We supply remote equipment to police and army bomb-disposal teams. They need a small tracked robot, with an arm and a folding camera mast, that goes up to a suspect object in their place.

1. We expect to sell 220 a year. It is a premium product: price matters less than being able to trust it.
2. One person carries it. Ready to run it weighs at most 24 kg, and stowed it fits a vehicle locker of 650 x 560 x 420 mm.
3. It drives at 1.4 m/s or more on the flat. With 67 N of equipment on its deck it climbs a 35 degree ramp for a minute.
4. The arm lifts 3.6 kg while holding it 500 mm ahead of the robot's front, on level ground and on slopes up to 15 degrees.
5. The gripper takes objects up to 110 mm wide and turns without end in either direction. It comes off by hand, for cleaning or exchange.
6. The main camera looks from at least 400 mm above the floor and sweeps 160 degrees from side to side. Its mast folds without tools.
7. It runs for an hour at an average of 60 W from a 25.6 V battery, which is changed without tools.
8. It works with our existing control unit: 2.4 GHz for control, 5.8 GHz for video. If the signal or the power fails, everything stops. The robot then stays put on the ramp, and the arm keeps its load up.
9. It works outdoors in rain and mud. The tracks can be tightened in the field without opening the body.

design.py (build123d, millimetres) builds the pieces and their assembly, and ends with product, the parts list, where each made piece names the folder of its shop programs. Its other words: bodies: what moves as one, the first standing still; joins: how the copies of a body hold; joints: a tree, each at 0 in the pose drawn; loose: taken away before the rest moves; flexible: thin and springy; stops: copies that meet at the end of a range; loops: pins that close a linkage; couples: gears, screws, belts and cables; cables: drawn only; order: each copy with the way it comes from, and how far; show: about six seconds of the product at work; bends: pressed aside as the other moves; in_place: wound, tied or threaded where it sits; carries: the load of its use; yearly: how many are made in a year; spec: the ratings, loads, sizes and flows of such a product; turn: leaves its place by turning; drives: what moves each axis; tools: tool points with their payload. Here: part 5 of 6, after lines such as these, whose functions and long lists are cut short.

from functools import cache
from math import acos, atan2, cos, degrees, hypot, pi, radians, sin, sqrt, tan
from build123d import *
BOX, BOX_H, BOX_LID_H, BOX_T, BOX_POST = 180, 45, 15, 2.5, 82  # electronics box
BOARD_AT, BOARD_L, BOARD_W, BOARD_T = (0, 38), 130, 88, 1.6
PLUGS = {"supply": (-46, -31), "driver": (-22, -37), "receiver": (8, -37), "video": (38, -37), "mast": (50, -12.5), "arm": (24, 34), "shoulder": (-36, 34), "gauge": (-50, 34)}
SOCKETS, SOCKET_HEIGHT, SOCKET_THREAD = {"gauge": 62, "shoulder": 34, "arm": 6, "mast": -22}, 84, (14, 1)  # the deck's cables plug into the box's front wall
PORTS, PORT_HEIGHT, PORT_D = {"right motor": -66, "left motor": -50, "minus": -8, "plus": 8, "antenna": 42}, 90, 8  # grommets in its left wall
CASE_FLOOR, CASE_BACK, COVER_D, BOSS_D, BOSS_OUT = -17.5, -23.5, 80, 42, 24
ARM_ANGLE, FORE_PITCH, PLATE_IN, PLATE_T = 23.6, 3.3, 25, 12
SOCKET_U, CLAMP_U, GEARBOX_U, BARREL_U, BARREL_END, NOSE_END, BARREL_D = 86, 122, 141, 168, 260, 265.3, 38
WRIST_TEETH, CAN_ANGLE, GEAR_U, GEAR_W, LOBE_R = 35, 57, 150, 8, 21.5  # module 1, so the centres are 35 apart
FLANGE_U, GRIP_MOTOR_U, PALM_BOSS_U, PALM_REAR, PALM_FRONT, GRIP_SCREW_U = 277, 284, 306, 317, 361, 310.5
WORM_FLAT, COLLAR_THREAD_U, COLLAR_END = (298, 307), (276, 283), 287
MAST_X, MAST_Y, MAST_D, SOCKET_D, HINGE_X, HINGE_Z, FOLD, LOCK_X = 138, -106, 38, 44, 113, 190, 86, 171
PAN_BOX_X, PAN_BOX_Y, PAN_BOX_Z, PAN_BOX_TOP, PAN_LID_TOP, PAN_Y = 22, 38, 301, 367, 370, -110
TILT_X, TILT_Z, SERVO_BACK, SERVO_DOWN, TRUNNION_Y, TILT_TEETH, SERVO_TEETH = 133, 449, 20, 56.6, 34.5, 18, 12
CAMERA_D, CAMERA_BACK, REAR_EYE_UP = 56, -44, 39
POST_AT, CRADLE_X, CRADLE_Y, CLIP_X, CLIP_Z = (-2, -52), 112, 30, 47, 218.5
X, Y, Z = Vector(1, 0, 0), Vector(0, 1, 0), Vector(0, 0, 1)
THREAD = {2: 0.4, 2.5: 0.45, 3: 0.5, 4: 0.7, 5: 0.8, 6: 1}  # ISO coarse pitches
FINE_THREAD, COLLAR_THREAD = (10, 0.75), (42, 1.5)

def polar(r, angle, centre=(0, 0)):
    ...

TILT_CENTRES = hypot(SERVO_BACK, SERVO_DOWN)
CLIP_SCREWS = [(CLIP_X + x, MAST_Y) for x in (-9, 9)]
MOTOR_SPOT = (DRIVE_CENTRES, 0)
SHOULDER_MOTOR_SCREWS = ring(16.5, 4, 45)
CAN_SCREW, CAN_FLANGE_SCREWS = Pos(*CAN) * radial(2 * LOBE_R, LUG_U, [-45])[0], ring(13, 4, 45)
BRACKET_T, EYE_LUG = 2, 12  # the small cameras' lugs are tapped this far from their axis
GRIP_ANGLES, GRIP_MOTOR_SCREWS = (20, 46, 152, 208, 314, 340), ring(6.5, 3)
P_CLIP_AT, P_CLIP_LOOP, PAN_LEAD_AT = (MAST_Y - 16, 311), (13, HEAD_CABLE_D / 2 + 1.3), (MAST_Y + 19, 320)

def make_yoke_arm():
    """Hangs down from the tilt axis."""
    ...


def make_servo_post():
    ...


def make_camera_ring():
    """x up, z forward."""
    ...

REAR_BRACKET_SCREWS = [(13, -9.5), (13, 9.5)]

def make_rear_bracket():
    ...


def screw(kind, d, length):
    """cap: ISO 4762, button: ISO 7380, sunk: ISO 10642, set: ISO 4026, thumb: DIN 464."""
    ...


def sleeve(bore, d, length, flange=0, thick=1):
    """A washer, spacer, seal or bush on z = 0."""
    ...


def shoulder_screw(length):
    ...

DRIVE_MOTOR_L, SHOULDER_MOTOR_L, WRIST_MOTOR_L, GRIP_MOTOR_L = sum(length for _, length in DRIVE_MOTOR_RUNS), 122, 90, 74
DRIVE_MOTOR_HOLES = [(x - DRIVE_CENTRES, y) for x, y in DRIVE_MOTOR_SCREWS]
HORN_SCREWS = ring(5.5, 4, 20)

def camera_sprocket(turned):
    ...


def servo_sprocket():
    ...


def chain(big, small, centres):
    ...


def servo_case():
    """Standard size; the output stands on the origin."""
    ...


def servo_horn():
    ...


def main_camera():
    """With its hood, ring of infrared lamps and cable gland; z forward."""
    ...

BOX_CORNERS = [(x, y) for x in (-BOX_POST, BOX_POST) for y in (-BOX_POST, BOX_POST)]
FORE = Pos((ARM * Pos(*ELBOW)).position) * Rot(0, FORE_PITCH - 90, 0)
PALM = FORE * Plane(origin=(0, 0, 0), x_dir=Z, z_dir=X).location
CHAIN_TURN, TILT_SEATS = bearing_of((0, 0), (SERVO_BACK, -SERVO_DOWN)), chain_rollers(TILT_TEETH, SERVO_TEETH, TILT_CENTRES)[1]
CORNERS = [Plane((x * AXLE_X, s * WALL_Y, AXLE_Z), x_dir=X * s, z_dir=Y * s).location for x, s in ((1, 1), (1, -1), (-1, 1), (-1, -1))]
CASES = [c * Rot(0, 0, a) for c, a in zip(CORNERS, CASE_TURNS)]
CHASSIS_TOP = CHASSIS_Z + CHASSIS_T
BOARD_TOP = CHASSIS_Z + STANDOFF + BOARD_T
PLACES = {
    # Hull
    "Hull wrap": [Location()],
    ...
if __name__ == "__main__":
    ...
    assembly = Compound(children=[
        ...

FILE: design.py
        PLACES["Pan shaft screw, thread lock"][0] * screw("sunk", 4, 10),  # Pan shaft screw, thread lock-1
        *[place * piece for piece in [make_servo_post()] for place in PLACES["Servo post"]],  # Servo post
        *[place * piece for piece in [screw("sunk", 3, 12)] for place in PLACES["Servo post screw, thread lock"]],  # Servo post screw, thread lock
        PLACES["Tilt servo"][0] * servo_case(),  # Tilt servo-1
        PLACES["Tilt servo horn"][0] * servo_horn(),  # Tilt servo horn-1
        PLACES["Servo sprocket"][0] * servo_sprocket(),  # Servo sprocket-1
        *[place * piece for piece in [screw("cap", 3, 6)] for place in PLACES["Horn screw, thread lock"]],  # Horn screw, thread lock
        *[place * piece for piece in [make_yoke_arm()] for place in PLACES["Yoke arm"]],  # Yoke arm
        *[place * piece for piece in [screw("button", 3, 12)] for place in PLACES["Yoke screw, thread lock"]],  # Yoke screw, thread lock
        *[place * piece for piece in [sleeve(6, 8, 6)] for place in PLACES["Tilt bush"]],  # Tilt bush
        PLACES["Camera ring"][0] * make_camera_ring(),  # Camera ring-1
        *[place * piece for piece in [screw("cap", 3, 12)] for place in PLACES["Ring screw, thread lock"]],  # Ring screw, thread lock
        PLACES["Main camera"][0] * main_camera(),  # Main camera-1
        PLACES["Camera window"][0] * sleeve(0, 17, 1.5),  # Camera window-1
        PLACES["Camera sprocket"][0] * camera_sprocket(CHAIN_TURN + TILT_SEATS[0]),  # Camera sprocket-1
        *[place * piece for piece in [screw("sunk", 3, 8)] for place in PLACES["Sprocket screw, thread lock"]],  # Sprocket screw, thread lock
        PLACES["Chain side spacer"][0] * sleeve(6.2, 8, 4.9),  # Chain side spacer-1
        PLACES["Tilt washer"][0] * sleeve(6.2, 12, 1.7),  # Tilt washer-1
        PLACES["Long tilt pivot, thread lock"][0] * shoulder_screw(14),  # Long tilt pivot, thread lock-1
        PLACES["Short tilt pivot, thread lock"][0] * shoulder_screw(8),  # Short tilt pivot, thread lock-1
        PLACES["Tilt chain"][0] * chain(TILT_TEETH, SERVO_TEETH, TILT_CENTRES),  # Tilt chain-1
        PLACES["Rear bracket"][0] * make_rear_bracket(),  # Rear bracket-1
        *[place * piece for piece in [screw("button", 3, 6)] for place in PLACES["Rear bracket screw, thread lock"]],  # Rear bracket screw, thread lock
    ])


def copies(name, first=1, last=None):
    return [f"{name}-{k}" for k in range(first, (last or len(PLACES[name])) + 1)]


def thread(d, pitch, start, end, male=False):
    return {"male": male, "d": d, "pitch": pitch, "from": list(start), "to": list(end)}


def tapped_holes(spots, mouth, bottom, d):
    return [thread(d, THREAD[d], (*spot, mouth), (*spot, bottom)) for spot in spots]


def spot(frame, *p):
    return [round(c, 3) for c in (frame * Pos(*p or (0, 0, 0))).position]


def way(frame, *v):
    return [round(c, 5) + 0.0 for c in ((frame * Pos(*v)).position - frame.position).normalized()]


def hinge(name, parent, child, frame, span=None, sense=1, **more):
    """A joint about a frame's z."""
    return {"name": name, "type": "hinge", "on": parent, "moves": child, "at": spot(frame), "axis": way(frame, 0, 0, sense), **({"range": span} if span else {}), **more}


def joined(how, name, *hosts):
    """Joins the copies of a piece to their hosts, shared out evenly."""
    all_of = copies(name)
    return [[copy, hosts[k * len(hosts) // len(all_of)], how] for k, copy in enumerate(all_of)]


def put(names, direction, travel, **more):
    return {"put": [names] if isinstance(names, str) else names, "from": [round(c, 5) for c in direction], "travel": travel, **more}


def fit(name, travel, *numbers, mate=None):
    """Steps that bring copies in along their own z, from above it, or from below with a negative travel."""
    ways = {}
    for k in numbers or range(1, len(PLACES[name]) + 1):
        ways.setdefault(tuple(way(PLACES[name][k - 1], 0, 0, travel)), []).extend(f"{n}-{k}" for n in (name, mate) if n)
    return [put(names, direction, abs(travel)) for direction, names in ways.items()]


def bearing(name, travel, *numbers):
    return fit(f"{name} outer ring", travel, *numbers, mate=f"{name} inner ring")


def sideways(name, travel, *numbers):
    """Steps that bring keys and clips in along their own x."""
    return [put(f"{name}-{k}", way(PLACES[name][k - 1], travel, 0, 0), abs(travel)) for k in numbers or range(1, len(PLACES[name]) + 1)]


def group(name, first, *later):
    return {"group": name, "steps": [{"put": [first] if isinstance(first, str) else first}, *later]}


def in_place(name, how):
    return {"put": copies(name), "in_place": how}


def via(body, frame, *stations):
    """Points of a cable on one body, each with the way that it runs there."""
    return [[body, spot(frame, *s[:3]), way(frame, *s[3:])] for s in stations]


def cable(d, finish, *runs):
    return {"d": d, "finish": f"{finish} rubber", "through": [station for run in runs for station in run]}


def in_hull(d, finish, *stations):
    return cable(d, finish, via("hull", Location(), *stations))


def plug(name, z=BOARD_TOP, sense=1):
    return (BOARD_AT[0] + PLUGS[name][0], BOARD_AT[1] + PLUGS[name][1], z, 0, 0, sense)


def port(name):
    """A lead's way in through the box's left wall."""
    return [(PORTS[name], y - BOX / 2, PORT_HEIGHT, 0, 1, 0) for y in (-4, 6)]


def pigtail(name):
    return (12 - BOX / 2, SOCKETS[name], SOCKET_HEIGHT, 1, 0, 0)


def plugged(name):
    return (-36 - BOX / 2, SOCKETS[name], SOCKET_HEIGHT, -1, 0, 0)


def track_drive(k):
    """The second gearbox of one side with its motor and axle. An anvil through the open back of the case bears the inner ring, then the axle; seal and cap go in last, so no press loads the balls."""
    return group(f"drive {k}", f"Gear case-{k}", *bearing("Axle bearing", 40, 4 + k), *fit("Drive motor", -40, k, mate="Drive motor shaft"),
                 *fit("Drive motor screw, thread lock", 35, *range(4 * k - 3, 4 * k + 1)), *sideways("Pinion key", 8, k), *fit("Motor pinion", 25, k),
                 *fit("Pinion washer", 12, k), *fit("Pinion screw, thread lock", 20, k),
                 group(f"axle {k}", f"Drive axle-{k}", *sideways("Gear key", 15, k), *fit("Axle gear", -30, k)), put(f"@axle {k}", way(CORNERS[k - 1], 0, 0, 1), 40),
                 group(f"cover {k}", f"Gear cover-{k}", *bearing("Axle bearing", -25, k), *fit("Wall O-ring", 30, k)), put(f"@cover {k}", way(CORNERS[k - 1], 0, 0, 1), 100),
                 *fit("Axle seal", 70, k), *fit("Gear case cap", -10, k))


def drive_path(side):
    """Out of the wall, over the other motor, and up through the hatch with the motor's end first."""
    return [[0, -86 * side, 0], [-12, 0, 9], [-10, 0, 13], [-12, 0, 6], [-36, 0, 5], [0, 0, 31], [0, -17 * side, 0], [0, 0, 100]]


def idler(k):
    return group(f"idler {k}", f"Idler mount-{k}", *bearing("Axle bearing", -45, 2 + k), *fit("Idler axle", -115, k), *bearing("Axle bearing", -20, 6 + k),
                 *fit("Idler circlip", -10, k), *fit("Axle seal", 70, 2 + k), *fit("Wall O-ring", 90, 2 + k))


def finger_drive(k):
    return [group(f"finger drive {k}", f"Finger shaft-{k}", *fit("Finger wheel", -30, k), *fit("Wheel pin", 30, k)), put(f"@finger drive {k}", way(PALM, 0, 0, 1), 45)]


def rocker_plate(k):
    return [group(f"rocker {k}", f"Rocker-{k}", *fit("Rocker bush", 15, k), *fit("Rod bush", 15, k)), put(f"@rocker {k}", Y, 70)]


def arm_plate(k, name, side):
    return [group(name.lower(), f"{name}-1", *fit("Elbow bush", -20, k)), put(f"@{name.lower()}", side, 20)]


FORWARD, BACK, ABOVE = way(FORE, 0, 0, 1), way(FORE, 0, 0, -1), way(FORE, 1, 0, 0)
TERMINAL_Z, CAN_AT = CHASSIS_TOP + 20, polar(WRIST_TEETH, CAN_ANGLE)
CABLE_Z, CAN_REAR, MOTOR_ENDS = -PLATE_IN - PLATE_T - 3.3, GEARBOX_U - WRIST_MOTOR_L, [spot(c, *MOTOR_SPOT, CASE_BACK - DRIVE_MOTOR_L) for c in CASES]
CLIP_LOOP, HULL_SIDES = (MAST_X + PAN_BOX_X + P_CLIP_LOOP[1], P_CLIP_AT[0] + P_CLIP_LOOP[0]), ("Right hull side-1", "Left hull side-1")
DECK_PLUGS, DECK_SOCKETS = ([f"{name.title()} {half}-1" for name in SOCKETS] for half in ("plug", "socket"))

product = {
    "name": "Tracked EOD robot with arm",
    "yearly": 220,
    "pieces": {
        "Hull wrap": {"folder": "hull_wrap", "material": "aluminium 5052-H32", "finish": "#343538 anodised aluminium"},
        "Right hull side": {"folder": "right_hull_side", "material": "aluminium 5052-H32", "finish": "#343538 anodised aluminium"},
        "Left hull side": {"folder": "left_hull_side", "material": "aluminium 5052-H32", "finish": "#343538 anodised aluminium"},
        "Deck frame": {"folder": "deck_frame", "material": "aluminium 5052-H32", "finish": "#343538 anodised aluminium"},
        "Frame nut": {"bought": "CLINCH M4"},
        "Handle": {"bought": "bridge handle, glass-filled nylon, 168 mm centres", "finish": "#3a3b3e plastic", "material": "PA6-GF30", "grams": 150},
        "Handle bolt": {"bought": "ISO4762 M6x25", "finish": "stainless steel"},
        "Handle washer": {"bought": "sealing washer M6, stainless with a bonded rubber face", "finish": "stainless steel", "material": "stainless steel 304"},
        "Handle nut": {"bought": "ISO7040 M6"},
        "Main switch": {"bought": "sealed latching push switch with guard, M22, 30 V DC 30 A", "finish": "black plastic", "grams": 35, "threads": [thread(22, 1, (0, 0, 0), (0, 0, -12), True)]},
        "Switch nut": {"bought": "panel nut M22 x 1", "finish": "stainless steel", "material": "stainless steel 304", "threads": [thread(22, 1, (0, 0, 0), (0, 0, 3))]},
        "Battery rail": {"folder": "battery_rail", "material": "aluminium 5052-H32", "finish": "aluminium"},
        "Rail nut": {"bought": "CLINCH M4"},
        "Sealing washer": {"bought": "NYLON M4", "finish": "black plastic"},
        "Rail screw, thread lock": {"bought": "ISO7380 M4x8", "finish": "blackened steel"},
        "Battery": {"bought": "LiFePO4 battery pack 25.6 V 3.2 Ah of eight 26650 power cells, 12 A lasting and 28 A for 10 s, with protection board, thermistor, fuse socket and keyed plug", "finish": "blue plastic", "grams": 760},
        "Main fuse": {"bought": "blade fuse 32 V 15 A", "finish": "blue plastic", "grams": 2},
        "Door gasket": {"folder": "door_gasket", "material": "foam", "finish": "black rubber"},
        "Door spacer": {"bought": "spacer 4.1 x 8 x 2", "finish": "stainless steel", "material": "stainless steel 304"},
        "Gasket stop": {"bought": "shim washer DIN 988 4 x 8 x 1", "finish": "stainless steel", "material": "stainless steel 304"},
        "Battery door": {"folder": "battery_door", "material": "aluminium 5052-H32", "finish": "#343538 anodised aluminium"},
        "Door thumb screw": {"bought": "knurled thumb screw DIN 464 M4 x 16", "finish": "blackened steel", "material": "stainless steel 304", "threads": [thread(4, 0.7, (0, 0, 0), (0, 0, -16), True)]},
        "Gear case": {"folder": "gear_case", "material": "aluminium 6061-T6", "finish": "#202124 anodised aluminium"},
        "Gear cover": {"folder": "gear_cover", "material": "aluminium 6061-T6", "finish": "#202124 anodised aluminium"},
        "Gear case cap": {"bought": "sealing end cap 28 x 4, NBR on a steel cup", "finish": "black rubber", "material": "rubber NBR", "grams": 5},
        "Idler mount": {"folder": "idler_mount", "material": "aluminium 6061-T6", "finish": "#202124 anodised aluminium"},
        "Wall O-ring": {"bought": "ORING 63x2"},
        "Gear case screw, thread lock": {"bought": "ISO7380 M5x12", "finish": "blackened steel"},
        "Idler washer": {"bought": "sealing washer M5 x 25, stainless with a bonded rubber face", "finish": "blackened steel", "material": "stainless steel 304"},
        "Idler screw, nylon patch": {"bought": "ISO7380 M5x12", "finish": "blackened steel"},
        "Jack block": {"folder": "jack_block", "material": "aluminium 6061-T6", "finish": "#202124 anodised aluminium"},
        "Jack block screw, thread lock": {"bought": "ISO7380 M5x12", "finish": "blackened steel"},
        "Jack screw": {"bought": "ISO4026 M6x30", "finish": "stainless steel"},
        "Jack lock nut": {"bought": "ISO4032 M6", "finish": "stainless steel"},
        "Axle bearing outer ring": {"bought": "BEARING 6002"},
        "Axle bearing inner ring": {"bought": "BEARING 6002"},
        "Axle seal": {"bought": "radial lip seal 15 x 26 x 7 NBR", "finish": "black rubber", "material": "rubber NBR"},
        "Idler circlip": {"bought": "internal circlip DIN 472 32 x 1.2", "finish": "blackened steel", "material": "spring steel", "flexible": True},
        "Drive axle": {"folder": "drive_axle", "material": "alloy steel 42CrMo4", "finish": "steel"},
        "Idler axle": {"folder": "idler_axle", "material": "alloy steel 42CrMo4", "finish": "steel"},
        "Axle gear": {"folder": "axle_gear", "material": "alloy steel 42CrMo4", "finish": "steel"},
        "Gear key": {"bought": "parallel key DIN 6885 A 5 x 5 x 10", "material": "steel C45", "finish": "steel"},
        "Drive motor": {"bought": "brushed DC motor 52 mm, 24 V 100 W, 5.3 A, 4000 rpm, geared 12:1, with suppression capacitors and a spring-applied brake 0.6 N m", "finish": "zinc steel", "grams": 1170, "threads": tapped_holes(DRIVE_MOTOR_HOLES, 0, -10, 4)},
        "Drive motor shaft": {"bought": "brushed DC motor 52 mm, 24 V 100 W, 5.3 A, 4000 rpm, geared 12:1, with suppression capacitors and a spring-applied brake 0.6 N m", "finish": "steel", "grams": 35, "threads": tapped_holes([(0, 0)], 17.9, 7.9, 4)},
        "Drive motor screw, thread lock": {"bought": "ISO10642 M4x12", "finish": "stainless steel"},
        "Motor pinion": {"folder": "motor_pinion", "material": "alloy steel 42CrMo4", "finish": "steel"},
        "Pinion key": {"bought": "parallel key DIN 6885 A 4 x 4 x 10", "material": "steel C45", "finish": "steel"},
        "Pinion washer": {"bought": "end washer 4.3 x 16 x 1.5", "finish": "steel", "material": "mild steel S235"},
        "Pinion screw, thread lock": {"bought": "ISO7380 M4x8", "finish": "stainless steel"},
        "Hub key": {"bought": "parallel key DIN 6885 A 4 x 4 x 25", "material": "steel C45", "finish": "steel"},
        "Wheel hub": {"folder": "wheel_hub", "material": "aluminium 6061-T6", "finish": "#202124 anodised aluminium"},
        "Track sprocket": {"folder": "track_sprocket", "material": "HDPE", "finish": "#36383b plastic"},
        "Wheel disc": {"folder": "wheel_disc", "material": "HDPE", "finish": "#36383b plastic"},
        "Rim screw, nylon patch": {"bought": "ISO4762 M3x16", "finish": "blackened steel"},
        "Axle washer": {"bought": "mudguard washer 5.3 x 15 x 1.2", "finish": "blackened steel", "material": "stainless steel 304"},
        "Axle screw, thread lock": {"bought": "ISO7380 M5x12", "finish": "stainless steel"},
        "Track": {"folder": "track", "material": "rubber NR", "finish": "#55575a rubber"},
        "Track carcass": {"bought": "endless woven polyester belt 94 x 1, 1282 long when slack, dipped for bonding to rubber", "finish": "black plastic", "material": "fabric", "flexible": True, "grams": 130},
        "Electronics box": {"bought": "polycarbonate enclosure 180 x 180 x 60, IP66, with holes to order", "finish": "light grey plastic", "material": "PC", "threads": tapped_holes(BOX_CORNERS, BOX_H, BOX_H - 12, 4)},
        "Electronics box lid": {"bought": "lid of the polycarbonate enclosure 180 x 180 x 60, IP66", "finish": "clear", "material": "PC"},
        "Box lid screw": {"bought": "ISO4762 M4x16", "finish": "stainless steel"},
        "Gauge socket": {"bought": "push-pull panel socket M14, 2 ways, 3 A each, keys 30 degrees apart, sealed", "finish": "chrome", "grams": 12, "threads": [thread(*SOCKET_THREAD, (0, 0, 0), (0, 0, -12), True)]},
        "Shoulder socket": {"bought": "push-pull panel socket M14, 6 ways, 3 A each, keys 60 degrees apart, sealed", "finish": "chrome", "grams": 12, "threads": [thread(*SOCKET_THREAD, (0, 0, 0), (0, 0, -12), True)]},
        "Arm socket": {"bought": "push-pull panel socket M14, 12 ways, 3 A each, keys 90 degrees apart, sealed", "finish": "chrome", "grams": 12, "threads": [thread(*SOCKET_THREAD, (0, 0, 0), (0, 0, -12), True)]},
        "Mast socket": {"bought": "push-pull panel socket M14, 14 ways, 3 A each, keys 135 degrees apart, sealed", "finish": "chrome", "grams": 12, "threads": [thread(*SOCKET_THREAD, (0, 0, 0), (0, 0, -12), True)]},
        "Socket nut": {"bought": "panel nut M14 x 1", "finish": "chrome", "material": "brass C360", "threads": [thread(*SOCKET_THREAD, (0, 0, 0), (0, 0, 3))]},
        "Gauge plug": {"bought": "push-pull plug 13 mm, 2 ways, 3 A each, keys 30 degrees apart, with latch and cable grip", "finish": "chrome", "grams": 15},
        "Shoulder plug": {"bought": "push-pull plug 13 mm, 6 ways, 3 A each, keys 60 degrees apart, with latch and cable grip", "finish": "chrome", "grams": 15},
        "Arm plug": {"bought": "push-pull plug 13 mm, 12 ways, 3 A each, keys 90 degrees apart, with latch and cable grip", "finish": "chrome", "grams": 15},
        "Mast plug": {"bought": "push-pull plug 13 mm, 14 ways, 3 A each, keys 135 degrees apart, with latch and cable grip", "finish": "chrome", "grams": 15},
        "Box grommet": {"bought": "membrane grommet for an 8 mm hole and cables of 3 to 5 mm", "finish": "black rubber", "material": "rubber EPDM"},
        "Chassis plate": {"folder": "chassis_plate", "material": "aluminium 5052-H32", "finish": "aluminium"},
        "Chassis nut": {"bought": "CLINCH M4"},
        "Chassis screw, nylon patch": {"bought": "ISO7380 M4x10", "finish": "stainless steel"},
        "Board standoff": {"bought": "STANDOFF M3x8"},
        "Arm board": {"folder": "arm_board", "material": "FR4", "finish": "green plastic"},
        "Board screw, nylon patch": {"bought": "ISO7380 M3x6", "finish": "stainless steel"},
        "Track driver": {"bought": "dual brushed motor driver 24 V 2 x 30 A, with heat protection, two brake outputs, a settable limit on its supply current and a timed one on each motor", "finish": "#202124 paint", "grams": 95},
        "Driver stud": {"bought": "STUD M3x10"},
        "Driver nut": {"bought": "ISO10511 M3"},
        "Receiver": {"bought": "2.4 GHz spread-spectrum receiver 5 V with failsafe, serial output and antenna lead", "finish": "black plastic", "grams": 15},
        "Video transmitter": {"bought": "5.8 GHz video transmitter 12 V 4 W with microphone and diplexer", "finish": "aluminium", "grams": 45},
        "Lid gasket": {"folder": "lid_gasket", "material": "foam", "finish": "black rubber"},
        "Lid": {"folder": "lid", "material": "aluminium 6061-T6", "finish": "#37383c anodised aluminium"},
        "Lid screw, nylon patch": {"bought": "ISO10642 M4x10", "finish": "stainless steel"},
        "Foot nut": {"bought": "CLINCH M5"},
        "Rest post": {"folder": "rest_post", "material": "aluminium 6061-T6", "finish": "#202124 anodised aluminium"},
        "Post foot": {"folder": "post_foot", "material": "aluminium 6061-T6", "finish": "#202124 anodised aluminium"},
        "Post screw, thread lock": {"bought": "ISO10642 M4x12", "finish": "stainless steel"},
        "Post foot screw, thread lock": {"bought": "ISO4762 M3x8", "finish": "blackened steel"},
        "Cradle post": {"folder": "cradle_post", "material": "acetal (POM)", "finish": "black plastic"},
        "Cradle saddle": {"folder": "cradle_saddle", "material": "acetal (POM)", "finish": "black plastic"},
        "Cradle screw, nylon patch": {"bought": "ISO7380 M4x12", "finish": "stainless steel"},
        "Mast clip": {"bought": "hard polyurethane spring clip, Shore 75 D, for a 38 mm tube, 30 N pull-out, with M4 inserts", "finish": "black plastic", "material": "TPU", "flexible": True, "threads": tapped_holes([(x - CLIP_X, 0) for x, _ in CLIP_SCREWS], 0, 10, 4)},
        "Clip screw, nylon patch": {"bought": "ISO7380 M4x12", "finish": "stainless steel"},
        "Gauge block": {"folder": "gauge_block", "material": "aluminium 6061-T6", "finish": "#202124 anodised aluminium"},
        "Charge gauge": {"bought": "LED battery gauge module 24 V, 8 steps", "finish": "#9bd636 plastic", "grams": 5},
        "Gauge screw, thread lock": {"bought": "ISO7380 M3x12", "finish": "stainless steel"},
        "Antenna gland": {"bought": "cable gland M20 x 1.5", "finish": "black plastic", "material": "PA6", "threads": [thread(20, 1.5, (0, 0, 0), (0, 0, -8), True)]},
        "Antenna gland nut": {"bought": "gland lock nut M20 x 1.5", "finish": "black plastic", "material": "PA6", "threads": [thread(20, 1.5, (0, 0, 0), (0, 0, 5))]},
        "Antenna base": {"bought": "dual-band whip antenna 2.4 and 5.8 GHz, with friction hinge", "finish": "black plastic", "grams": 10},
        "Antenna whip": {"bought": "dual-band whip antenna 2.4 and 5.8 GHz, with friction hinge", "finish": "#303134 plastic", "grams": 10},
        "Mast gland": {"bought": "cable gland M20 x 1.5, with a slit insert for cables with plugs", "finish": "black plastic", "material": "PA6", "threads": [thread(20, 1.5, (0, 0, 0), (0, 0, -8), True)]},
        "Mast gland nut": {"bought": "gland lock nut M20 x 1.5", "finish": "black plastic", "material": "PA6", "threads": [thread(20, 1.5, (0, 0, 0), (0, 0, 5))]},
        "Arm gland": {"bought": "split cable gland M16 x 1.5, for cables with plugs", "finish": "black plastic", "material": "PA6", "threads": [thread(16, 1.5, (0, 0, 0), (0, 0, -8), True)]},
        "Arm gland nut": {"bought": "gland lock nut M16 x 1.5", "finish": "black plastic", "material": "PA6", "threads": [thread(16, 1.5, (0, 0, 0), (0, 0, 5))]},
        "Tie mount": {"bought": "self-adhesive cable tie mount 19 x 19", "finish": "black plastic", "material": "PA6"},
        "Deck cable tie": {"bought": "cable tie 2.5 x 100", "finish": "black plastic", "material": "PA6", "flexible": True},
        "Stowing clip": {"bought": "hairpin clip 2 x 40", "finish": "stainless steel", "material": "stainless spring steel 301", "flexible": True},
        "Foot plate": {"folder": "foot_plate", "material": "aluminium 6061-T6", "finish": "#202124 anodised aluminium"},
        "Foot front screw, thread lock": {"bought": "ISO7380 M5x20", "finish": "stainless steel"},
        "Foot screw, thread lock": {"bought": "ISO7380 M5x12", "finish": "stainless steel"},
        "Shoulder housing": {"folder": "shoulder_housing", "material": "aluminium 6061-T6", "finish": "#202124 anodised aluminium"},
        "Housing screw, thread lock": {"bought": "ISO10642 M5x14", "finish": "stainless steel"},
        "Shoulder cover": {"folder": "shoulder_cover", "material": "aluminium 6061-T6", "finish": "#202124 anodised aluminium"},
        "Shoulder cover screw, thread lock": {"bought": "ISO10642 M3x8", "finish": "stainless steel"},
        "Shoulder nose": {"folder": "shoulder_nose", "material": "aluminium 6061-T6", "finish": "#202124 anodised aluminium"},
        "Nose screw, thread lock": {"bought": "ISO4762 M3x30", "finish": "blackened steel"},
        "Nose bush": {"bought": "sintered bronze bush 8 x 12 x 7", "finish": "bronze", "material": "sintered bronze"},
        "Shoulder bush": {"bought": "sintered bronze bush 15 x 19 x 7.5, flanged", "finish": "bronze", "material": "sintered bronze"},
        "Worm bearing outer ring": {"bought": "angular contact ball bearing 7200 B, 10 x 30 x 9", "finish": "steel", "material": "bearing steel 100Cr6"},
        "Worm bearing inner ring": {"bought": "angular contact ball bearing 7200 B, 10 x 30 x 9", "finish": "steel", "material": "bearing steel 100Cr6"},
        "Worm shim": {"bought": "bearing shim 24 x 29.8 x 0.2", "finish": "steel", "material": "spring steel"},
        "Worm cap": {"folder": "worm_cap", "material": "aluminium 6061-T6", "finish": "#202124 anodised aluminium"},
        "Worm cap screw, thread lock": {"bought": "ISO7380 M4x10", "finish": "blackened steel"},
        "Shoulder worm": {"folder": "shoulder_worm", "material": "case-hardening steel 16MnCr5", "finish": "steel"},
        "Shoulder sprocket": {"bought": "sprocket ANSI 25, 10 teeth, 10 mm bore", "finish": "steel", "material": "steel C45"},
        "Sprocket pin": {"bought": "spring pin ISO 8752 3 x 14", "finish": "blackened steel", "material": "spring steel"},
        "Shoulder chain": {"bought": "roller chain ANSI 25, 30 links", "finish": "blackened steel", "material": "steel C45"},
        "Motor mount": {"folder": "motor_mount", "material": "aluminium 6061-T6", "finish": "#202124 anodised aluminium"},
        "Chain shim": {"bought": "shim washer DIN 988 5 x 10 x 0.5", "finish": "stainless steel", "material": "stainless steel 304"},
        "Mount screw, thread lock": {"bought": "ISO10642 M4x16", "finish": "stainless steel"},
        "Shoulder motor": {"bought": "brushed DC motor 42 mm, 24 V 35 W, 6000 rpm, geared 144:1, with suppression capacitors", "finish": "zinc steel", "grams": 520, "threads": tapped_holes(SHOULDER_MOTOR_SCREWS, 0, -10, 4)},
        "Shoulder motor shaft": {"bought": "brushed DC motor 42 mm, 24 V 35 W, 6000 rpm, geared 144:1, with suppression capacitors", "finish": "steel", "grams": 18},
        "Shoulder motor screw, thread lock": {"bought": "ISO10642 M4x12", "finish": "stainless steel"},
        "Shoulder clutch": {"bought": "slip coupling 32 x 30, bores 10, 7 N m", "finish": "steel", "grams": 95},
        "Clutch pin": {"bought": "spring pin ISO 8752 3 x 16", "finish": "blackened steel", "material": "spring steel"},
        "Jackshaft": {"folder": "jackshaft", "material": "stainless steel 303", "finish": "stainless steel"},
        "Jackshaft bush": {"bought": "sintered bronze bush 10 x 12 x 6", "finish": "bronze", "material": "sintered bronze"},
        "Shoulder sensor": {"bought": "absolute multi-turn angle sensor 28 mm, 5 V, 16 turns, analogue output, 6 mm D bore", "finish": "black plastic", "grams": 22},
        "Shoulder sensor rotor": {"bought": "absolute multi-turn angle sensor 28 mm, 5 V, 16 turns, analogue output, 6 mm D bore", "finish": "brass", "grams": 4},
        "Sensor screw, thread lock": {"bought": "ISO7380 M3x8", "finish": "stainless steel"},
        "Shoulder shaft": {"folder": "shoulder_shaft", "material": "alloy steel 42CrMo4", "finish": "stainless steel"},
        "Shoulder wheel": {"bought": "throated worm wheel, aluminium bronze CuAl10Fe5Ni5, module 2, 20 teeth, single start, right hand, bore 20 with keyway", "finish": "bronze", "grams": 175},
        "Wheel key": {"bought": "parallel key DIN 6885 A 6 x 6 x 28", "material": "steel C45", "finish": "steel"},
        "Left arm plate": {"folder": "left_arm_plate", "material": "aluminium 6061-T6", "finish": "#202124 anodised aluminium"},
        "Right arm plate": {"folder": "right_arm_plate", "material": "aluminium 6061-T6", "finish": "#202124 anodised aluminium"},
        "Arm clamp screw, thread lock": {"bought": "ISO4762 M4x16", "finish": "blackened steel"},
        "Arm circlip": {"bought": "external circlip DIN 471 12 x 1", "finish": "stainless steel", "material": "stainless spring steel 301", "flexible": True},
        "Elbow bush": {"bought": "sintered bronze bush 10 x 12 x 13, flanged", "finish": "bronze", "material": "sintered bronze"},
        "Long pin": {"folder": "long_pin", "material": "alloy steel 42CrMo4", "finish": "stainless steel"},

        "Pin spacer": {"bought": "nylon spacer 10.2 x 13 x 14.9", "finish": "white plastic", "material": "PA6"},
        "Rocker": {"folder": "rocker", "material": "aluminium 7075-T6", "finish": "#202124 anodised aluminium"},
        "Rocker bush": {"bought": "wrapped bronze bush ISO 3547 with PTFE lining, 10 x 12 x 5, 140 MPa", "finish": "bronze", "material": "phosphor bronze"},
        "Rod bush": {"bought": "wrapped bronze bush ISO 3547 with PTFE lining, 8 x 10 x 5, 140 MPa", "finish": "bronze", "material": "phosphor bronze"},
        "Knee spacer": {"bought": "nylon spacer 10.2 x 13 x 9.9", "finish": "white plastic", "material": "PA6"},
        "Rocker spacer": {"bought": "nylon spacer 6.2 x 13 x 9.9", "finish": "white plastic", "material": "PA6"},
        "Link pin": {"folder": "link_pin", "material": "alloy steel 42CrMo4", "finish": "stainless steel"},
        "Rod pin": {"folder": "rod_pin", "material": "alloy steel 42CrMo4", "finish": "stainless steel"},
        "Pin clip": {"bought": "DIN6799 6"},
        "Link clip": {"bought": "DIN6799 5"},
        "Elbow link": {"folder": "elbow_link", "material": "aluminium 6061-T6", "finish": "#202124 anodised aluminium"},
        "Link bush": {"bought": "wrapped bronze bush ISO 3547 with PTFE lining, 6 x 8 x 6, flanged, 140 MPa", "finish": "bronze", "material": "phosphor bronze"},
        "Elbow actuator": {"bought": "linear actuator 24 V 55 W, 3000 N, 85 mm stroke, 7 mm/s, self-locking lead screw, overrun clutch, end switches and potentiometer", "finish": "#202124 paint", "grams": 640},
        "Elbow actuator rod": {"bought": "linear actuator 24 V 55 W, 3000 N, 85 mm stroke, 7 mm/s, self-locking lead screw, overrun clutch, end switches and potentiometer", "finish": "chrome", "grams": 100},
        "Elbow pin": {"folder": "elbow_pin", "material": "alloy steel 42CrMo4", "finish": "stainless steel"},
        "Elbow spacer": {"bought": "nylon spacer 10.2 x 13 x 14.9", "finish": "white plastic", "material": "PA6"},
        "Elbow collar": {"bought": "shaft collar 10 x 20 x 8", "finish": "blackened steel", "material": "stainless steel 304", "threads": [thread(4, 0.7, (10, 0, 4), (5, 0, 4))]},
        "Collar set screw, thread lock": {"bought": "ISO4026 M4x5", "finish": "stainless steel"},
        "Shoulder cable tie": {"bought": "cable tie 2.5 x 140", "finish": "black plastic", "material": "PA6", "flexible": True},
        "Middle cable tie": {"bought": "cable tie 2.5 x 140", "finish": "black plastic", "material": "PA6", "flexible": True},
        "Elbow cable tie": {"bought": "cable tie 2.5 x 140", "finish": "black plastic", "material": "PA6", "flexible": True},
        "Elbow block": {"folder": "elbow_block", "material": "aluminium 6061-T6", "finish": "#202124 anodised aluminium"},
        "Forearm tube": {"folder": "forearm_tube", "material": "aluminium 6061-T6", "finish": "#202124 anodised aluminium"},
        "Lead grommet": {"bought": "rubber grommet 2.5 x 5 x 3", "finish": "black rubber", "material": "rubber EPDM"},
        "Forearm stay": {"folder": "forearm_stay", "material": "aluminium 6061-T6", "finish": "#3a3c40 anodised aluminium"},
        "Block screw, thread lock": {"bought": "ISO7380 M3x8", "finish": "blackened steel"},
        "Wrist socket": {"folder": "wrist_socket", "material": "aluminium 6061-T6", "finish": "#202124 anodised aluminium"},
        "Socket screw, thread lock": {"bought": "ISO7380 M3x6", "finish": "blackened steel"},
        "Wrist clamp": {"folder": "wrist_clamp", "material": "aluminium 6061-T6", "finish": "#202124 anodised aluminium"},
        "Wrist clamp screw, thread lock": {"bought": "ISO4762 M3x12", "finish": "blackened steel"},
        "Wrist motor screw, thread lock": {"bought": "ISO7380 M3x6", "finish": "blackened steel"},
        "Wrist gearbox": {"folder": "wrist_gearbox", "material": "aluminium 6061-T6", "finish": "#202124 anodised aluminium"},
        "Gearbox screw, thread lock": {"bought": "ISO4762 M3x6", "finish": "blackened steel"},
        "Grease plug": {"bought": "ISO7380 M4x6", "finish": "blackened steel"},
        "Barrel coupling": {"folder": "barrel_coupling", "material": "aluminium 6061-T6", "finish": "#202124 anodised aluminium"},
        "Barrel": {"folder": "barrel", "material": "aluminium 6061-T6", "finish": "#3a3c40 anodised aluminium"},
        "Barrel nose": {"folder": "barrel_nose", "material": "aluminium 6061-T6", "finish": "#202124 anodised aluminium"},
        "Barrel screw, thread lock": {"bought": "ISO4762 M3x6", "finish": "blackened steel"},
        "Front clamp": {"folder": "front_clamp", "material": "aluminium 6061-T6", "finish": "#202124 anodised aluminium"},
        "Clamp strap": {"folder": "clamp_strap", "material": "aluminium 6061-T6", "finish": "#202124 anodised aluminium"},
        "Clamp cap": {"folder": "clamp_cap", "material": "aluminium 6061-T6", "finish": "#202124 anodised aluminium"},
        "Strap screw, thread lock": {"bought": "ISO4762 M3x10", "finish": "blackened steel"},
        "Camera bracket": {"folder": "camera_bracket", "material": "stainless steel 304", "finish": "stainless steel"},
        "Cap screw, thread lock": {"bought": "ISO7380 M4x16", "finish": "stainless steel"},
        "Small camera": {"bought": "miniature colour camera 12 V 1 W, 165 degree lens", "finish": "#202124 paint", "grams": 12, "threads": tapped_holes([(-EYE_LUG, 0)], -1.5, 2.5, 2)},
        "Small camera screw, thread lock": {"bought": "ISO4762 M2x6", "finish": "blackened steel"},
        "Stay cable tie": {"bought": "cable tie 2.5 x 100", "finish": "black plastic", "material": "PA6", "flexible": True},
        "Wrist motor": {"bought": "brushed DC motor 32 mm, 24 V 12 W, 6000 rpm, geared 369:1, with suppression capacitors", "finish": "zinc steel", "grams": 230, "threads": tapped_holes(CAN_FLANGE_SCREWS, 0, -7.5, 3)},
        "Motor flange": {"folder": "motor_flange", "material": "aluminium 6061-T6", "finish": "#202124 anodised aluminium"},
        "Motor flange screw, thread lock": {"bought": "ISO10642 M3x8", "finish": "stainless steel"},
        "Motor boot": {"bought": "heat-shrink boot 32 to 6 mm, adhesive-lined", "finish": "#45474c rubber", "material": "rubber EPDM"},
        "Boot cable tie": {"bought": "cable tie 2.5 x 100", "finish": "black plastic", "material": "PA6", "flexible": True},
        "Loop cable tie": {"bought": "cable tie 2.5 x 100", "finish": "black plastic", "material": "PA6", "flexible": True},
        "Wrist motor shaft": {"bought": "brushed DC motor 32 mm, 24 V 12 W, 6000 rpm, geared 369:1, with suppression capacitors", "finish": "steel", "grams": 10},
        "Clutch hub": {"folder": "clutch_hub", "material": "stainless steel 303", "finish": "stainless steel"},
        "Hub pin": {"bought": "spring pin ISO 8752 3 x 16", "finish": "blackened steel", "material": "spring steel"},
        "Wrist pinion": {"folder": "wrist_pinion", "material": "brass C360", "finish": "brass"},
        "Wrist clutch lining": {"bought": "friction washer 12 x 23 x 1", "finish": "brown plastic", "material": "phenolic laminate"},
        "Wrist clutch washer": {"bought": "ISO7089 M10"},
        "Wrist clutch spring": {"bought": "disc spring DIN 2093 A 20, 1.55 high when free", "finish": "blackened steel", "material": "spring steel"},
        "Fine nut, thread lock": {"bought": "ISO4035 M10x0.75"},
        "Wrist spindle": {"folder": "wrist_spindle", "material": "aluminium 7075-T6", "finish": "aluminium"},
        "Spindle gear": {"folder": "spindle_gear", "material": "steel C45", "finish": "steel"},
        "Spindle key": {"bought": "parallel key DIN 6885 A 3 x 3 x 8", "material": "steel C45", "finish": "steel"},
        "Small bearing outer ring": {"bought": "BEARING 6801"},
        "Small bearing inner ring": {"bought": "BEARING 6801"},
        "Wrist bearing outer ring": {"bought": "ball bearing 6705-2RS, 25 x 32 x 4", "finish": "steel", "material": "bearing steel 100Cr6"},
        "Wrist bearing inner ring": {"bought": "ball bearing 6705-2RS, 25 x 32 x 4", "finish": "steel", "material": "bearing steel 100Cr6"},
        "Wrist O-ring": {"bought": "ORING 25x1.5"},
        "Wrist snap ring": {"bought": "internal snap ring SB 21 x 1", "finish": "blackened steel", "material": "spring steel", "flexible": True},
        "Slip ring": {"bought": "capsule slip ring 12.5 mm, 4 ways, 2 A each", "finish": "black plastic", "grams": 7},
        "Slip ring rotor": {"bought": "capsule slip ring 12.5 mm, 4 ways, 2 A each", "finish": "black plastic", "grams": 2},
        "Gripper socket": {"bought": "coaxial power socket 5.5 x 2.1, 10 mm body, 5 A", "finish": "black plastic", "grams": 3},
        "Wrist collar": {"folder": "wrist_collar", "material": "aluminium 6061-T6", "finish": "#202124 anodised aluminium", "threads": [thread(*COLLAR_THREAD, *[(0, 0, u) for u in COLLAR_THREAD_U])]},
        "Drive dog": {"bought": "ISO2338 3x16", "finish": "stainless steel"},
        "Gripper tube": {"folder": "gripper_tube", "material": "aluminium 6061-T6", "finish": "#202124 anodised aluminium", "threads": [thread(*COLLAR_THREAD, (0, 0, FLANGE_U - 1.5), (0, 0, COLLAR_THREAD_U[1]), True)]},
        "Gripper motor": {"bought": "brushed DC motor 22 mm, 24 V 7 W, 12000 rpm, geared 231:1, with suppression capacitors", "finish": "zinc steel", "grams": 110, "threads": tapped_holes(GRIP_MOTOR_SCREWS, 0, -5, 2)},
        "Gripper motor shaft": {"bought": "brushed DC motor 22 mm, 24 V 7 W, 12000 rpm, geared 231:1, with suppression capacitors", "finish": "steel", "grams": 3},
        "Gripper plug": {"bought": "coaxial power plug 5.5 x 2.1 on a 20 mm solder cup, 5 A", "finish": "black plastic", "grams": 3},
        "Gripper motor screw, thread lock": {"bought": "ISO4762 M2x6", "finish": "stainless steel"},
        "Gripper clutch": {"bought": "slip coupling 16 x 17, D bores 4 and 6, 1.5 N m", "finish": "steel", "grams": 20},
        "Gripper bearing outer ring": {"bought": "angular contact ball bearing 719/8, 8 x 19 x 6", "finish": "steel", "material": "bearing steel 100Cr6"},
        "Gripper bearing inner ring": {"bought": "angular contact ball bearing 719/8, 8 x 19 x 6", "finish": "steel", "material": "bearing steel 100Cr6"},
        "Gripper worm": {"folder": "gripper_worm", "material": "case-hardening steel 16MnCr5", "finish": "steel"},
        "Gripper housing": {"folder": "gripper_housing", "material": "aluminium 6061-T6", "finish": "#202124 anodised aluminium"},
        "Gripper screw, thread lock": {"bought": "ISO7380 M3x8", "finish": "blackened steel"},
        "Worm bush": {"bought": "sintered bronze bush 6 x 10 x 8", "finish": "bronze", "material": "sintered bronze"},
        "Thrust shim": {"bought": "shim washer DIN 988 6 x 12 x 0.3", "finish": "steel", "material": "spring steel"},
        "Thrust bearing shaft washer": {"bought": "grooved thrust ball bearing F6-14M, 6 x 14 x 5, 2.2 kN", "finish": "steel", "material": "bearing steel 100Cr6"},
        "Thrust bearing housing washer": {"bought": "grooved thrust ball bearing F6-14M, 6 x 14 x 5, 2.2 kN", "finish": "steel", "material": "bearing steel 100Cr6"},
        "Finger bush": {"bought": "sintered bronze bush 10 x 12 x 5", "finish": "bronze", "material": "sintered bronze"},
        "Gripper lid": {"folder": "gripper_lid", "material": "aluminium 6061-T6", "finish": "#202124 anodised aluminium"},
        "Gripper lid screw, thread lock": {"bought": "ISO10642 M3x8", "finish": "blackened steel"},
        "Small lid screw, thread lock": {"bought": "ISO10642 M2x6", "finish": "blackened steel"},
        "Finger wheel": {"bought": "throated worm wheel, aluminium bronze CuAl10Fe5Ni5, module 1, 34 teeth, single start, right hand, bore 10 with pin hole", "finish": "bronze", "grams": 62},
        "Finger shaft": {"folder": "finger_shaft", "material": "stainless steel 303", "finish": "stainless steel"},
        "Wheel pin": {"bought": "ISO2338 4x24"},
        "Finger": {"folder": "finger", "material": "aluminium 6061-T6", "finish": "#35363f anodised aluminium"},
        "Finger dip": {"bought": "liquid rubber for dipping tool grips", "finish": "#35363f rubber", "material": "rubber"},
        "Finger pin": {"bought": "spring pin ISO 8752 2.5 x 22", "finish": "blackened steel", "material": "spring steel"},
        "Finger screw, thread lock": {"bought": "ISO4762 M3x16", "finish": "blackened steel"},
        "Mast base": {"folder": "mast_base", "material": "aluminium 6061-T6", "finish": "#202124 anodised aluminium"},
        "Mast base screw, thread lock": {"bought": "ISO7380 M4x8", "finish": "stainless steel"},
        "Lock post": {"folder": "lock_post", "material": "stainless steel 303", "finish": "stainless steel"},
        "Lock clip": {"bought": "hairpin clip 2 x 40", "finish": "stainless steel", "material": "stainless spring steel 301", "flexible": True},
        "Mast hinge pin": {"bought": "ISO2338 5x50"},
        "Mast foot": {"folder": "mast_foot", "material": "aluminium 6061-T6", "finish": "#202124 anodised aluminium"},
        "Mast tube": {"folder": "mast_tube", "material": "aluminium 6061-T6", "finish": "#2e3034 anodised aluminium"},
        "Mast screw, thread lock": {"bought": "ISO7380 M3x8", "finish": "blackened steel"},
        "Lanyard eye": {"bought": "ring terminal M3, tinned, crimped on the lanyard", "finish": "stainless steel", "grams": 0.4},
        "Mast connector": {"bought": "in-line connector pair 16 mm, 14 ways, 3 A each, in a shrink sleeve", "finish": "#4a4c52 rubber", "grams": 25},
        "Mast cable tie": {"bought": "cable tie 2.5 x 200", "finish": "black plastic", "material": "PA6", "flexible": True},
        "Pan box": {"folder": "pan_box", "material": "aluminium 6061-T6", "finish": "#2e3034 anodised aluminium"},
        "Cable clip": {"bought": "nylon P-clip 6 mm", "finish": "white plastic", "material": "PA6"},
        "Cable clip screw, thread lock": {"bought": "ISO7380 M4x6", "finish": "blackened steel"},
        "Servo lead grommet": {"bought": "rubber grommet 3 x 7 x 6", "finish": "black rubber", "material": "rubber EPDM"},
        "Pan lid": {"folder": "pan_lid", "material": "aluminium 6061-T6", "finish": "#202124 anodised aluminium"},
        "Pan lid screw, nylon patch": {"bought": "ISO7380 M3x8", "finish": "blackened steel"},
        "Pan servo": {"bought": "metal-geared servo 5 V 2.5 A, 1.6 N m, 180 degrees, with potentiometer", "finish": "black plastic", "grams": 58},
        "Pan servo spline": {"bought": "metal-geared servo 5 V 2.5 A, 1.6 N m, 180 degrees, with potentiometer", "finish": "brass", "grams": 2},
        "Servo screw, thread lock": {"bought": "ISO7380 M3x8", "finish": "blackened steel"},
        "Pan shaft": {"folder": "pan_shaft", "material": "stainless steel 303", "finish": "stainless steel"},
        "Pan bearing spacer": {"bought": "bearing spacer 12 x 14 x 2", "finish": "steel", "material": "stainless steel 304"},
        "Pan bearing shim": {"bought": "shim washer 10 x 14 x 0.5", "finish": "steel", "material": "stainless steel 304"},
        "Yoke floor": {"folder": "yoke_floor", "material": "aluminium 6061-T6", "finish": "#202124 anodised aluminium"},
        "Pan shaft screw, thread lock": {"bought": "ISO10642 M4x10", "finish": "stainless steel"},
        "Servo post": {"folder": "servo_post", "material": "aluminium 6061-T6", "finish": "#202124 anodised aluminium"},
        "Servo post screw, thread lock": {"bought": "ISO10642 M3x12", "finish": "stainless steel"},
        "Tilt servo": {"bought": "sealed metal-geared servo IP67, 5 V 2.5 A, 1.6 N m, 180 degrees, with potentiometer and horn", "finish": "black plastic", "grams": 58},
        "Tilt servo horn": {"bought": "sealed metal-geared servo IP67, 5 V 2.5 A, 1.6 N m, 180 degrees, with potentiometer and horn", "finish": "aluminium", "grams": 3, "threads": tapped_holes(HORN_SCREWS, 5, 0.5, 3)},
        "Servo sprocket": {"bought": "servo plate sprocket ANSI 25, 12 teeth", "finish": "blackened steel", "material": "steel C45"},
        "Horn screw, thread lock": {"bought": "ISO4762 M3x6", "finish": "stainless steel"},
        "Yoke arm": {"folder": "yoke_arm", "material": "aluminium 6061-T6", "finish": "#202124 anodised aluminium"},
        "Yoke screw, thread lock": {"bought": "ISO7380 M3x12", "finish": "stainless steel"},
        "Tilt bush": {"bought": "sintered bronze bush 6 x 8 x 6", "finish": "bronze", "material": "sintered bronze"},
        "Camera ring": {"folder": "camera_ring", "material": "aluminium 6061-T6", "finish": "#202124 anodised aluminium"},
        "Ring screw, thread lock": {"bought": "ISO4762 M3x12", "finish": "blackened steel"},
        "Main camera": {"bought": "colour camera 12 V 4 W with infrared lamps, IP66", "finish": "#2b2c30 paint", "grams": 190, "threads": tapped_holes(REAR_BRACKET_SCREWS, CAMERA_BACK, CAMERA_BACK + 7, 3)},
        "Camera window": {"bought": "glass window 17 x 1.5", "finish": "#161a24 plastic", "material": "glass"},
        "Camera sprocket": {"bought": "plate sprocket ANSI 25, 18 teeth", "finish": "blackened steel", "material": "steel C45"},
        "Sprocket screw, thread lock": {"bought": "ISO10642 M3x8", "finish": "blackened steel"},
        "Chain side spacer": {"bought": "nylon spacer 6.2 x 8 x 4.9", "finish": "white plastic", "material": "PA6"},
        "Tilt washer": {"bought": "nylon spacer 6.2 x 12 x 1.7", "finish": "white plastic", "material": "PA6"},
        "Long tilt pivot, thread lock": {"bought": "shoulder screw 6 x 14, M4", "finish": "stainless steel", "material": "stainless steel 304", "threads": [thread(4, 0.7, (0, 0, -14), (0, 0, -19.5), True)]},
        "Short tilt pivot, thread lock": {"bought": "shoulder screw 6 x 8, M4", "finish": "stainless steel", "material": "stainless steel 304", "threads": [thread(4, 0.7, (0, 0, -8), (0, 0, -13.5), True)]},
        "Tilt chain": {"bought": "roller chain ANSI 25, 34 links", "finish": "blackened steel", "material": "steel C45"},
        "Rear bracket": {"folder": "rear_bracket", "material": "stainless steel 304", "finish": "stainless steel"},
        "Rear bracket screw, thread lock": {"bought": "ISO7380 M3x6", "finish": "stainless steel"},
    },
    "bodies": {
        "hull": [],
        "right rear wheel": ["Axle bearing inner ring-1", "Axle bearing inner ring-5", "Drive axle-1", "Axle gear-1", "Gear key-1", "Hub key-1", "Wheel hub-1", "Track sprocket-1", "Wheel disc-1",
            *copies("Rim screw, nylon patch", 1, 11), "Axle washer-1", "Axle screw, thread lock-1"],
        "left rear wheel": ["Axle bearing inner ring-2", "Axle bearing inner ring-6", "Drive axle-2", "Axle gear-2", "Gear key-2", "Hub key-2", "Wheel hub-2", "Track sprocket-2", "Wheel disc-2",
            *copies("Rim screw, nylon patch", 12, 22), "Axle washer-2", "Axle screw, thread lock-2"],
        "right front wheel": ["Axle bearing inner ring-3", "Axle bearing inner ring-7", "Idler axle-1", "Hub key-3", "Wheel hub-3", "Track sprocket-3", "Wheel disc-3",
            *copies("Rim screw, nylon patch", 23, 33), "Axle washer-3", "Axle screw, thread lock-3"],
        "left front wheel": ["Axle bearing inner ring-4", "Axle bearing inner ring-8", "Idler axle-2", "Hub key-4", "Wheel hub-4", "Track sprocket-4", "Wheel disc-4",
            *copies("Rim screw, nylon patch", 34, 44), "Axle washer-4", "Axle screw, thread lock-4"],
        "right motor": ["Drive motor shaft-1", "Motor pinion-1", "Pinion key-1", "Pinion washer-1", "Pinion screw, thread lock-1"],
        "left motor": ["Drive motor shaft-2", "Motor pinion-2", "Pinion key-2", "Pinion washer-2", "Pinion screw, thread lock-2"],
        "antenna": ["Antenna whip-1"],
        "shoulder worm": [*copies("Worm bearing inner ring"), "Shoulder worm-1", "Shoulder sprocket-1", "Sprocket pin-1"],
        "shoulder motor": ["Shoulder sprocket-2", "Sprocket pin-2", "Jackshaft-1", "Shoulder sensor rotor-1", "Shoulder clutch-1", *copies("Clutch pin"), "Shoulder motor shaft-1"],
        "upper arm": ["Shoulder shaft-1", "Shoulder wheel-1", "Wheel key-1", *copies("Arm circlip"),
            "Left arm plate-1", "Right arm plate-1", *copies("Arm clamp screw, thread lock"), *copies("Elbow bush"), *copies("Long pin"), *copies("Pin spacer"),
            *copies("Pin clip", 1, 4), "Shoulder cable tie-1", "Middle cable tie-1", "Elbow cable tie-1"],
        "rocker": [*copies("Rocker"), *copies("Rocker bush"), *copies("Rod bush"), "Knee spacer-1", "Rocker spacer-1", "Link pin-1", "Rod pin-1", *copies("Pin clip", 5, 6), *copies("Link clip", 1, 2)],
        "forearm": ["Link pin-2", *copies("Link clip", 3, 4), "Elbow pin-1", *copies("Elbow spacer"), "Elbow collar-1", "Collar set screw, thread lock-1", "Elbow block-1", "Forearm tube-1",
            "Lead grommet-1", "Forearm stay-1", *copies("Block screw, thread lock"), "Wrist socket-1", *copies("Socket screw, thread lock"), "Wrist clamp-1",
            *copies("Wrist clamp screw, thread lock"), "Wrist motor screw, thread lock-1", "Wrist gearbox-1", *copies("Gearbox screw, thread lock"), "Grease plug-1", "Barrel coupling-1", "Barrel-1", "Barrel nose-1",
            *copies("Barrel screw, thread lock"), "Front clamp-1", "Clamp strap-1", "Clamp cap-1", *copies("Strap screw, thread lock"), "Camera bracket-1",
            *copies("Cap screw, thread lock"), "Small camera-1", "Small camera screw, thread lock-1", *copies("Stay cable tie"), "Wrist motor-1", "Small bearing outer ring-1",
            "Motor flange-1", *copies("Motor flange screw, thread lock"), "Motor boot-1", "Boot cable tie-1", "Loop cable tie-1", "Wrist snap ring-1", "Wrist bearing outer ring-1", "Wrist O-ring-1", "Slip ring-1"],
        "link": [*copies("Elbow link"), *copies("Link bush")],
        "actuator": ["Elbow actuator-1"],
        "actuator rod": ["Elbow actuator rod-1"],
        "camera": ["Small camera-2", "Small camera screw, thread lock-2", "Camera ring-1", *copies("Ring screw, thread lock"), "Main camera-1", "Camera window-1", "Camera sprocket-1",
            *copies("Sprocket screw, thread lock"), "Chain side spacer-1", "Tilt washer-1", "Long tilt pivot, thread lock-1", "Short tilt pivot, thread lock-1", "Rear bracket-1",
            *copies("Rear bracket screw, thread lock")],
        "wrist motor": ["Wrist motor shaft-1", "Clutch hub-1", "Hub pin-1", "Wrist pinion-1", "Wrist clutch lining-1", "Wrist clutch washer-1", "Wrist clutch spring-1", "Fine nut, thread lock-1"],
        "hand": ["Fine nut, thread lock-2", "Wrist spindle-1", "Spindle gear-1", "Spindle key-1", "Small bearing inner ring-1", "Wrist bearing inner ring-1", "Slip ring rotor-1", "Gripper socket-1", "Gripper plug-1",
            "Wrist collar-1", "Drive dog-1", "Gripper tube-1", "Gripper motor-1", *copies("Gripper motor screw, thread lock"), "Gripper bearing outer ring-1", "Gripper housing-1",
            *copies("Gripper screw, thread lock"), "Worm bush-1", "Thrust bearing housing washer-1", *copies("Finger bush"), "Gripper lid-1", *copies("Gripper lid screw, thread lock"), *copies("Small lid screw, thread lock")],
        "yoke": ["Fine nut, thread lock-3", *copies("Small bearing inner ring", 2, 3), "Pan servo spline-1", *copies("Servo screw, thread lock", 5, 8), "Pan shaft-1", "Pan bearing spacer-1", "Pan bearing shim-1", "Yoke floor-1",
            "Pan shaft screw, thread lock-1", *copies("Servo post"), *copies("Servo post screw, thread lock"), "Tilt servo-1", *copies("Yoke arm"), *copies("Yoke screw, thread lock"),
            *copies("Tilt bush"), "Tilt chain-1"],
        "mast": [*copies("Small bearing outer ring", 2, 3), "Mast foot-1", "Mast tube-1", *copies("Mast screw, thread lock"), "Lanyard eye-1", "Mast connector-1", "Mast cable tie-1", "Pan box-1", "Cable clip-1",
            "Cable clip screw, thread lock-1", "Servo lead grommet-1", "Pan lid-1", *copies("Pan lid screw, nylon patch"), "Pan servo-1", *copies("Servo screw, thread lock", 1, 4)],
        "gripper worm": ["Gripper motor shaft-1", "Gripper clutch-1", "Gripper bearing inner ring-1", "Gripper worm-1", "Thrust shim-1", "Thrust bearing shaft washer-1"],
        "right finger": ["Finger wheel-1", "Finger shaft-1", "Wheel pin-1", "Finger-1", "Finger dip-1", "Finger pin-1", "Finger screw, thread lock-1"],
        "left finger": ["Finger wheel-2", "Finger shaft-2", "Wheel pin-2", "Finger-2", "Finger dip-2", "Finger pin-2", "Finger screw, thread lock-2"],
        "lock clip": ["Lock clip-1", "Lanyard eye-2"],
        "tilt servo": ["Tilt servo horn-1", "Servo sprocket-1", *copies("Horn screw, thread lock")],
    },
    "joins": [
        *[[sheet, side, "weld"] for sheet in ("Hull wrap-1", "Deck frame-1") for side in HULL_SIDES], *joined("weld", "Deck frame", "Hull wrap-1"),
        *joined("press", "Frame nut", "Deck frame-1"), *joined("press", "Rail nut", *copies("Battery rail")), *joined("press", "Foot nut", "Lid-1"),
        *joined("press", "Chassis nut", "Chassis plate-1"), *joined("press", "Board standoff", "Chassis plate-1"), *joined("press", "Driver stud", "Chassis plate-1"),
        *joined("glue", "Door gasket", "Battery door-1"), *joined("glue", "Lid gasket", "Deck frame-1"), *joined("glue", "Charge gauge", "Gauge block-1"),
        *joined("glue", "Door spacer", "Battery door-1"),
        # These sit on foam tape
        *[join for name in ("Receiver", "Video transmitter") for join in joined("glue", name, "Chassis plate-1")],
        *[[*pair, "snap"] for pair in zip(DECK_PLUGS, DECK_SOCKETS)], *joined("snap", "Box grommet", "Electronics box-1"), *joined("overmould", "Track", *copies("Track carcass")),
        *joined("glue", "Tie mount", "Lid-1"), *joined("tie", "Deck cable tie", "Tie mount-1"), *joined("rests", "Stowing clip", "Lid-1"),
        ["Mast cable tie-1", "Mast tube-1", "tie"], ["Mast cable tie-1", "Mast connector-1", "tie"], ["Boot cable tie-1", "Motor boot-1", "tie"],
        # The screws hold these; the glue is a soft sealant that lets them be taken off
        *joined("glue", "Gear case", *HULL_SIDES), *joined("glue", "Jack block", *HULL_SIDES), *joined("glue", "Foot plate", "Lid-1"), *joined("glue", "Gauge block", "Lid-1"),
        *joined("glue", "Mast base", "Lid-1"), *joined("glue", "Shoulder housing", "Foot plate-1"), *joined("glue", "Shoulder cover", "Shoulder housing-1"),
        *joined("glue", "Shoulder nose", "Shoulder housing-1"), *joined("glue", "Shoulder nose", "Foot plate-1"), *joined("glue", "Worm cap", "Shoulder housing-1"),
        *joined("glue", "Motor flange", "Wrist gearbox-1"), *joined("glue", "Motor flange", "Wrist motor-1"), *joined("glue", "Wrist socket", "Wrist gearbox-1"),
        *joined("press", "Axle seal", *copies("Gear cover"), *copies("Idler mount")), *joined("press", "Gear case cap", *copies("Gear case")),
        *joined("press", "Axle bearing outer ring", *copies("Gear cover"), *copies("Idler mount"), *copies("Gear case"), *copies("Idler mount")),
        *joined("press", "Axle bearing inner ring", *(copies("Drive axle") + copies("Idler axle")) * 2),
        *joined("snap", "Idler circlip", *copies("Idler mount")), *joined("snap", "Lead grommet", "Forearm tube-1"),
        *joined("press", "Antenna base", "Antenna gland-1"),  # the gland's cap squeezes its rubber ring round the antenna
        *joined("press", "Nose bush", "Shoulder nose-1"), *joined("press", "Shoulder bush", "Shoulder housing-1", "Shoulder cover-1"),
        *joined("press", "Worm bearing outer ring", "Shoulder housing-1"), *joined("press", "Worm bearing inner ring", "Shoulder worm-1"),
        *joined("press", "Sprocket pin", *copies("Shoulder sprocket")), *joined("press", "Clutch pin", "Shoulder clutch-1"), *joined("press", "Jackshaft bush", "Motor mount-1"),
        # The wrist's cone clutch: a disc spring presses the pinion onto its greased taper, where it slips at the torque that the nut sets
        *joined("press", "Wrist pinion", "Clutch hub-1"),
        ["Left arm plate-1", "Shoulder shaft-1", "clamp"], ["Right arm plate-1", "Shoulder shaft-1", "clamp"], *joined("snap", "Arm circlip", "Shoulder shaft-1"),
        *joined("press", "Elbow bush", "Left arm plate-1", "Right arm plate-1"), *joined("press", "Rocker bush", *copies("Rocker")), *joined("press", "Rod bush", *copies("Rocker")),
        *joined("press", "Link bush", *copies("Elbow link") * 2),
        *joined("snap", "Pin clip", *copies("Long pin"), "Rod pin-1"), *joined("snap", "Link clip", *copies("Link pin")),
        *[[f"{where} cable tie-1", "Right arm plate-1", "tie"] for where in ("Shoulder", "Middle", "Elbow")], *joined("tie", "Stay cable tie", "Forearm stay-1"),
        ["Wrist clamp-1", "Wrist socket-1", "clamp"], ["Wrist clamp-1", "Wrist motor-1", "clamp"], ["Front clamp-1", "Barrel-1", "clamp"],
        *joined("press", "Small bearing outer ring", "Barrel coupling-1", "Pan lid-1", "Pan lid-1"), *joined("press", "Small bearing inner ring", "Wrist spindle-1", "Pan shaft-1", "Pan shaft-1"),
        *joined("snap", "Wrist snap ring", "Barrel coupling-1"), *joined("press", "Wrist bearing inner ring", "Wrist spindle-1"),
        *joined("glue", "Slip ring", "Wrist socket-1"), *joined("glue", "Slip ring rotor", "Wrist spindle-1"), *joined("press", "Drive dog", "Wrist spindle-1"), *joined("press", "Hub pin", "Clutch hub-1"),
        *joined("glue", "Gripper socket", "Wrist spindle-1"), *joined("glue", "Gripper plug", "Gripper motor-1"), *joined("glue", "Motor boot", "Wrist motor-1"),
        *joined("press", "Gripper bearing outer ring", "Gripper tube-1"), *joined("press", "Gripper bearing inner ring", "Gripper worm-1"),
        *joined("press", "Worm bush", "Gripper housing-1"), *joined("press", "Finger bush", "Gripper housing-1", "Gripper lid-1"),
        *joined("press", "Wheel pin", *copies("Finger wheel")), *joined("press", "Finger pin", *copies("Finger shaft")), *joined("clamp", "Finger", *copies("Finger shaft")),
        *joined("glue", "Finger dip", *copies("Finger")),
        *joined("press", "Lock post", "Mast base-1"), *joined("press", "Mast hinge pin", "Mast base-1"),
        *joined("press", "Tilt bush", *copies("Yoke arm")),
        *joined("clamp", "Camera ring", "Main camera-1"), *joined("snap", "Servo lead grommet", "Pan box-1"),
        *joined("glue", "Camera window", "Main camera-1"),
    ],
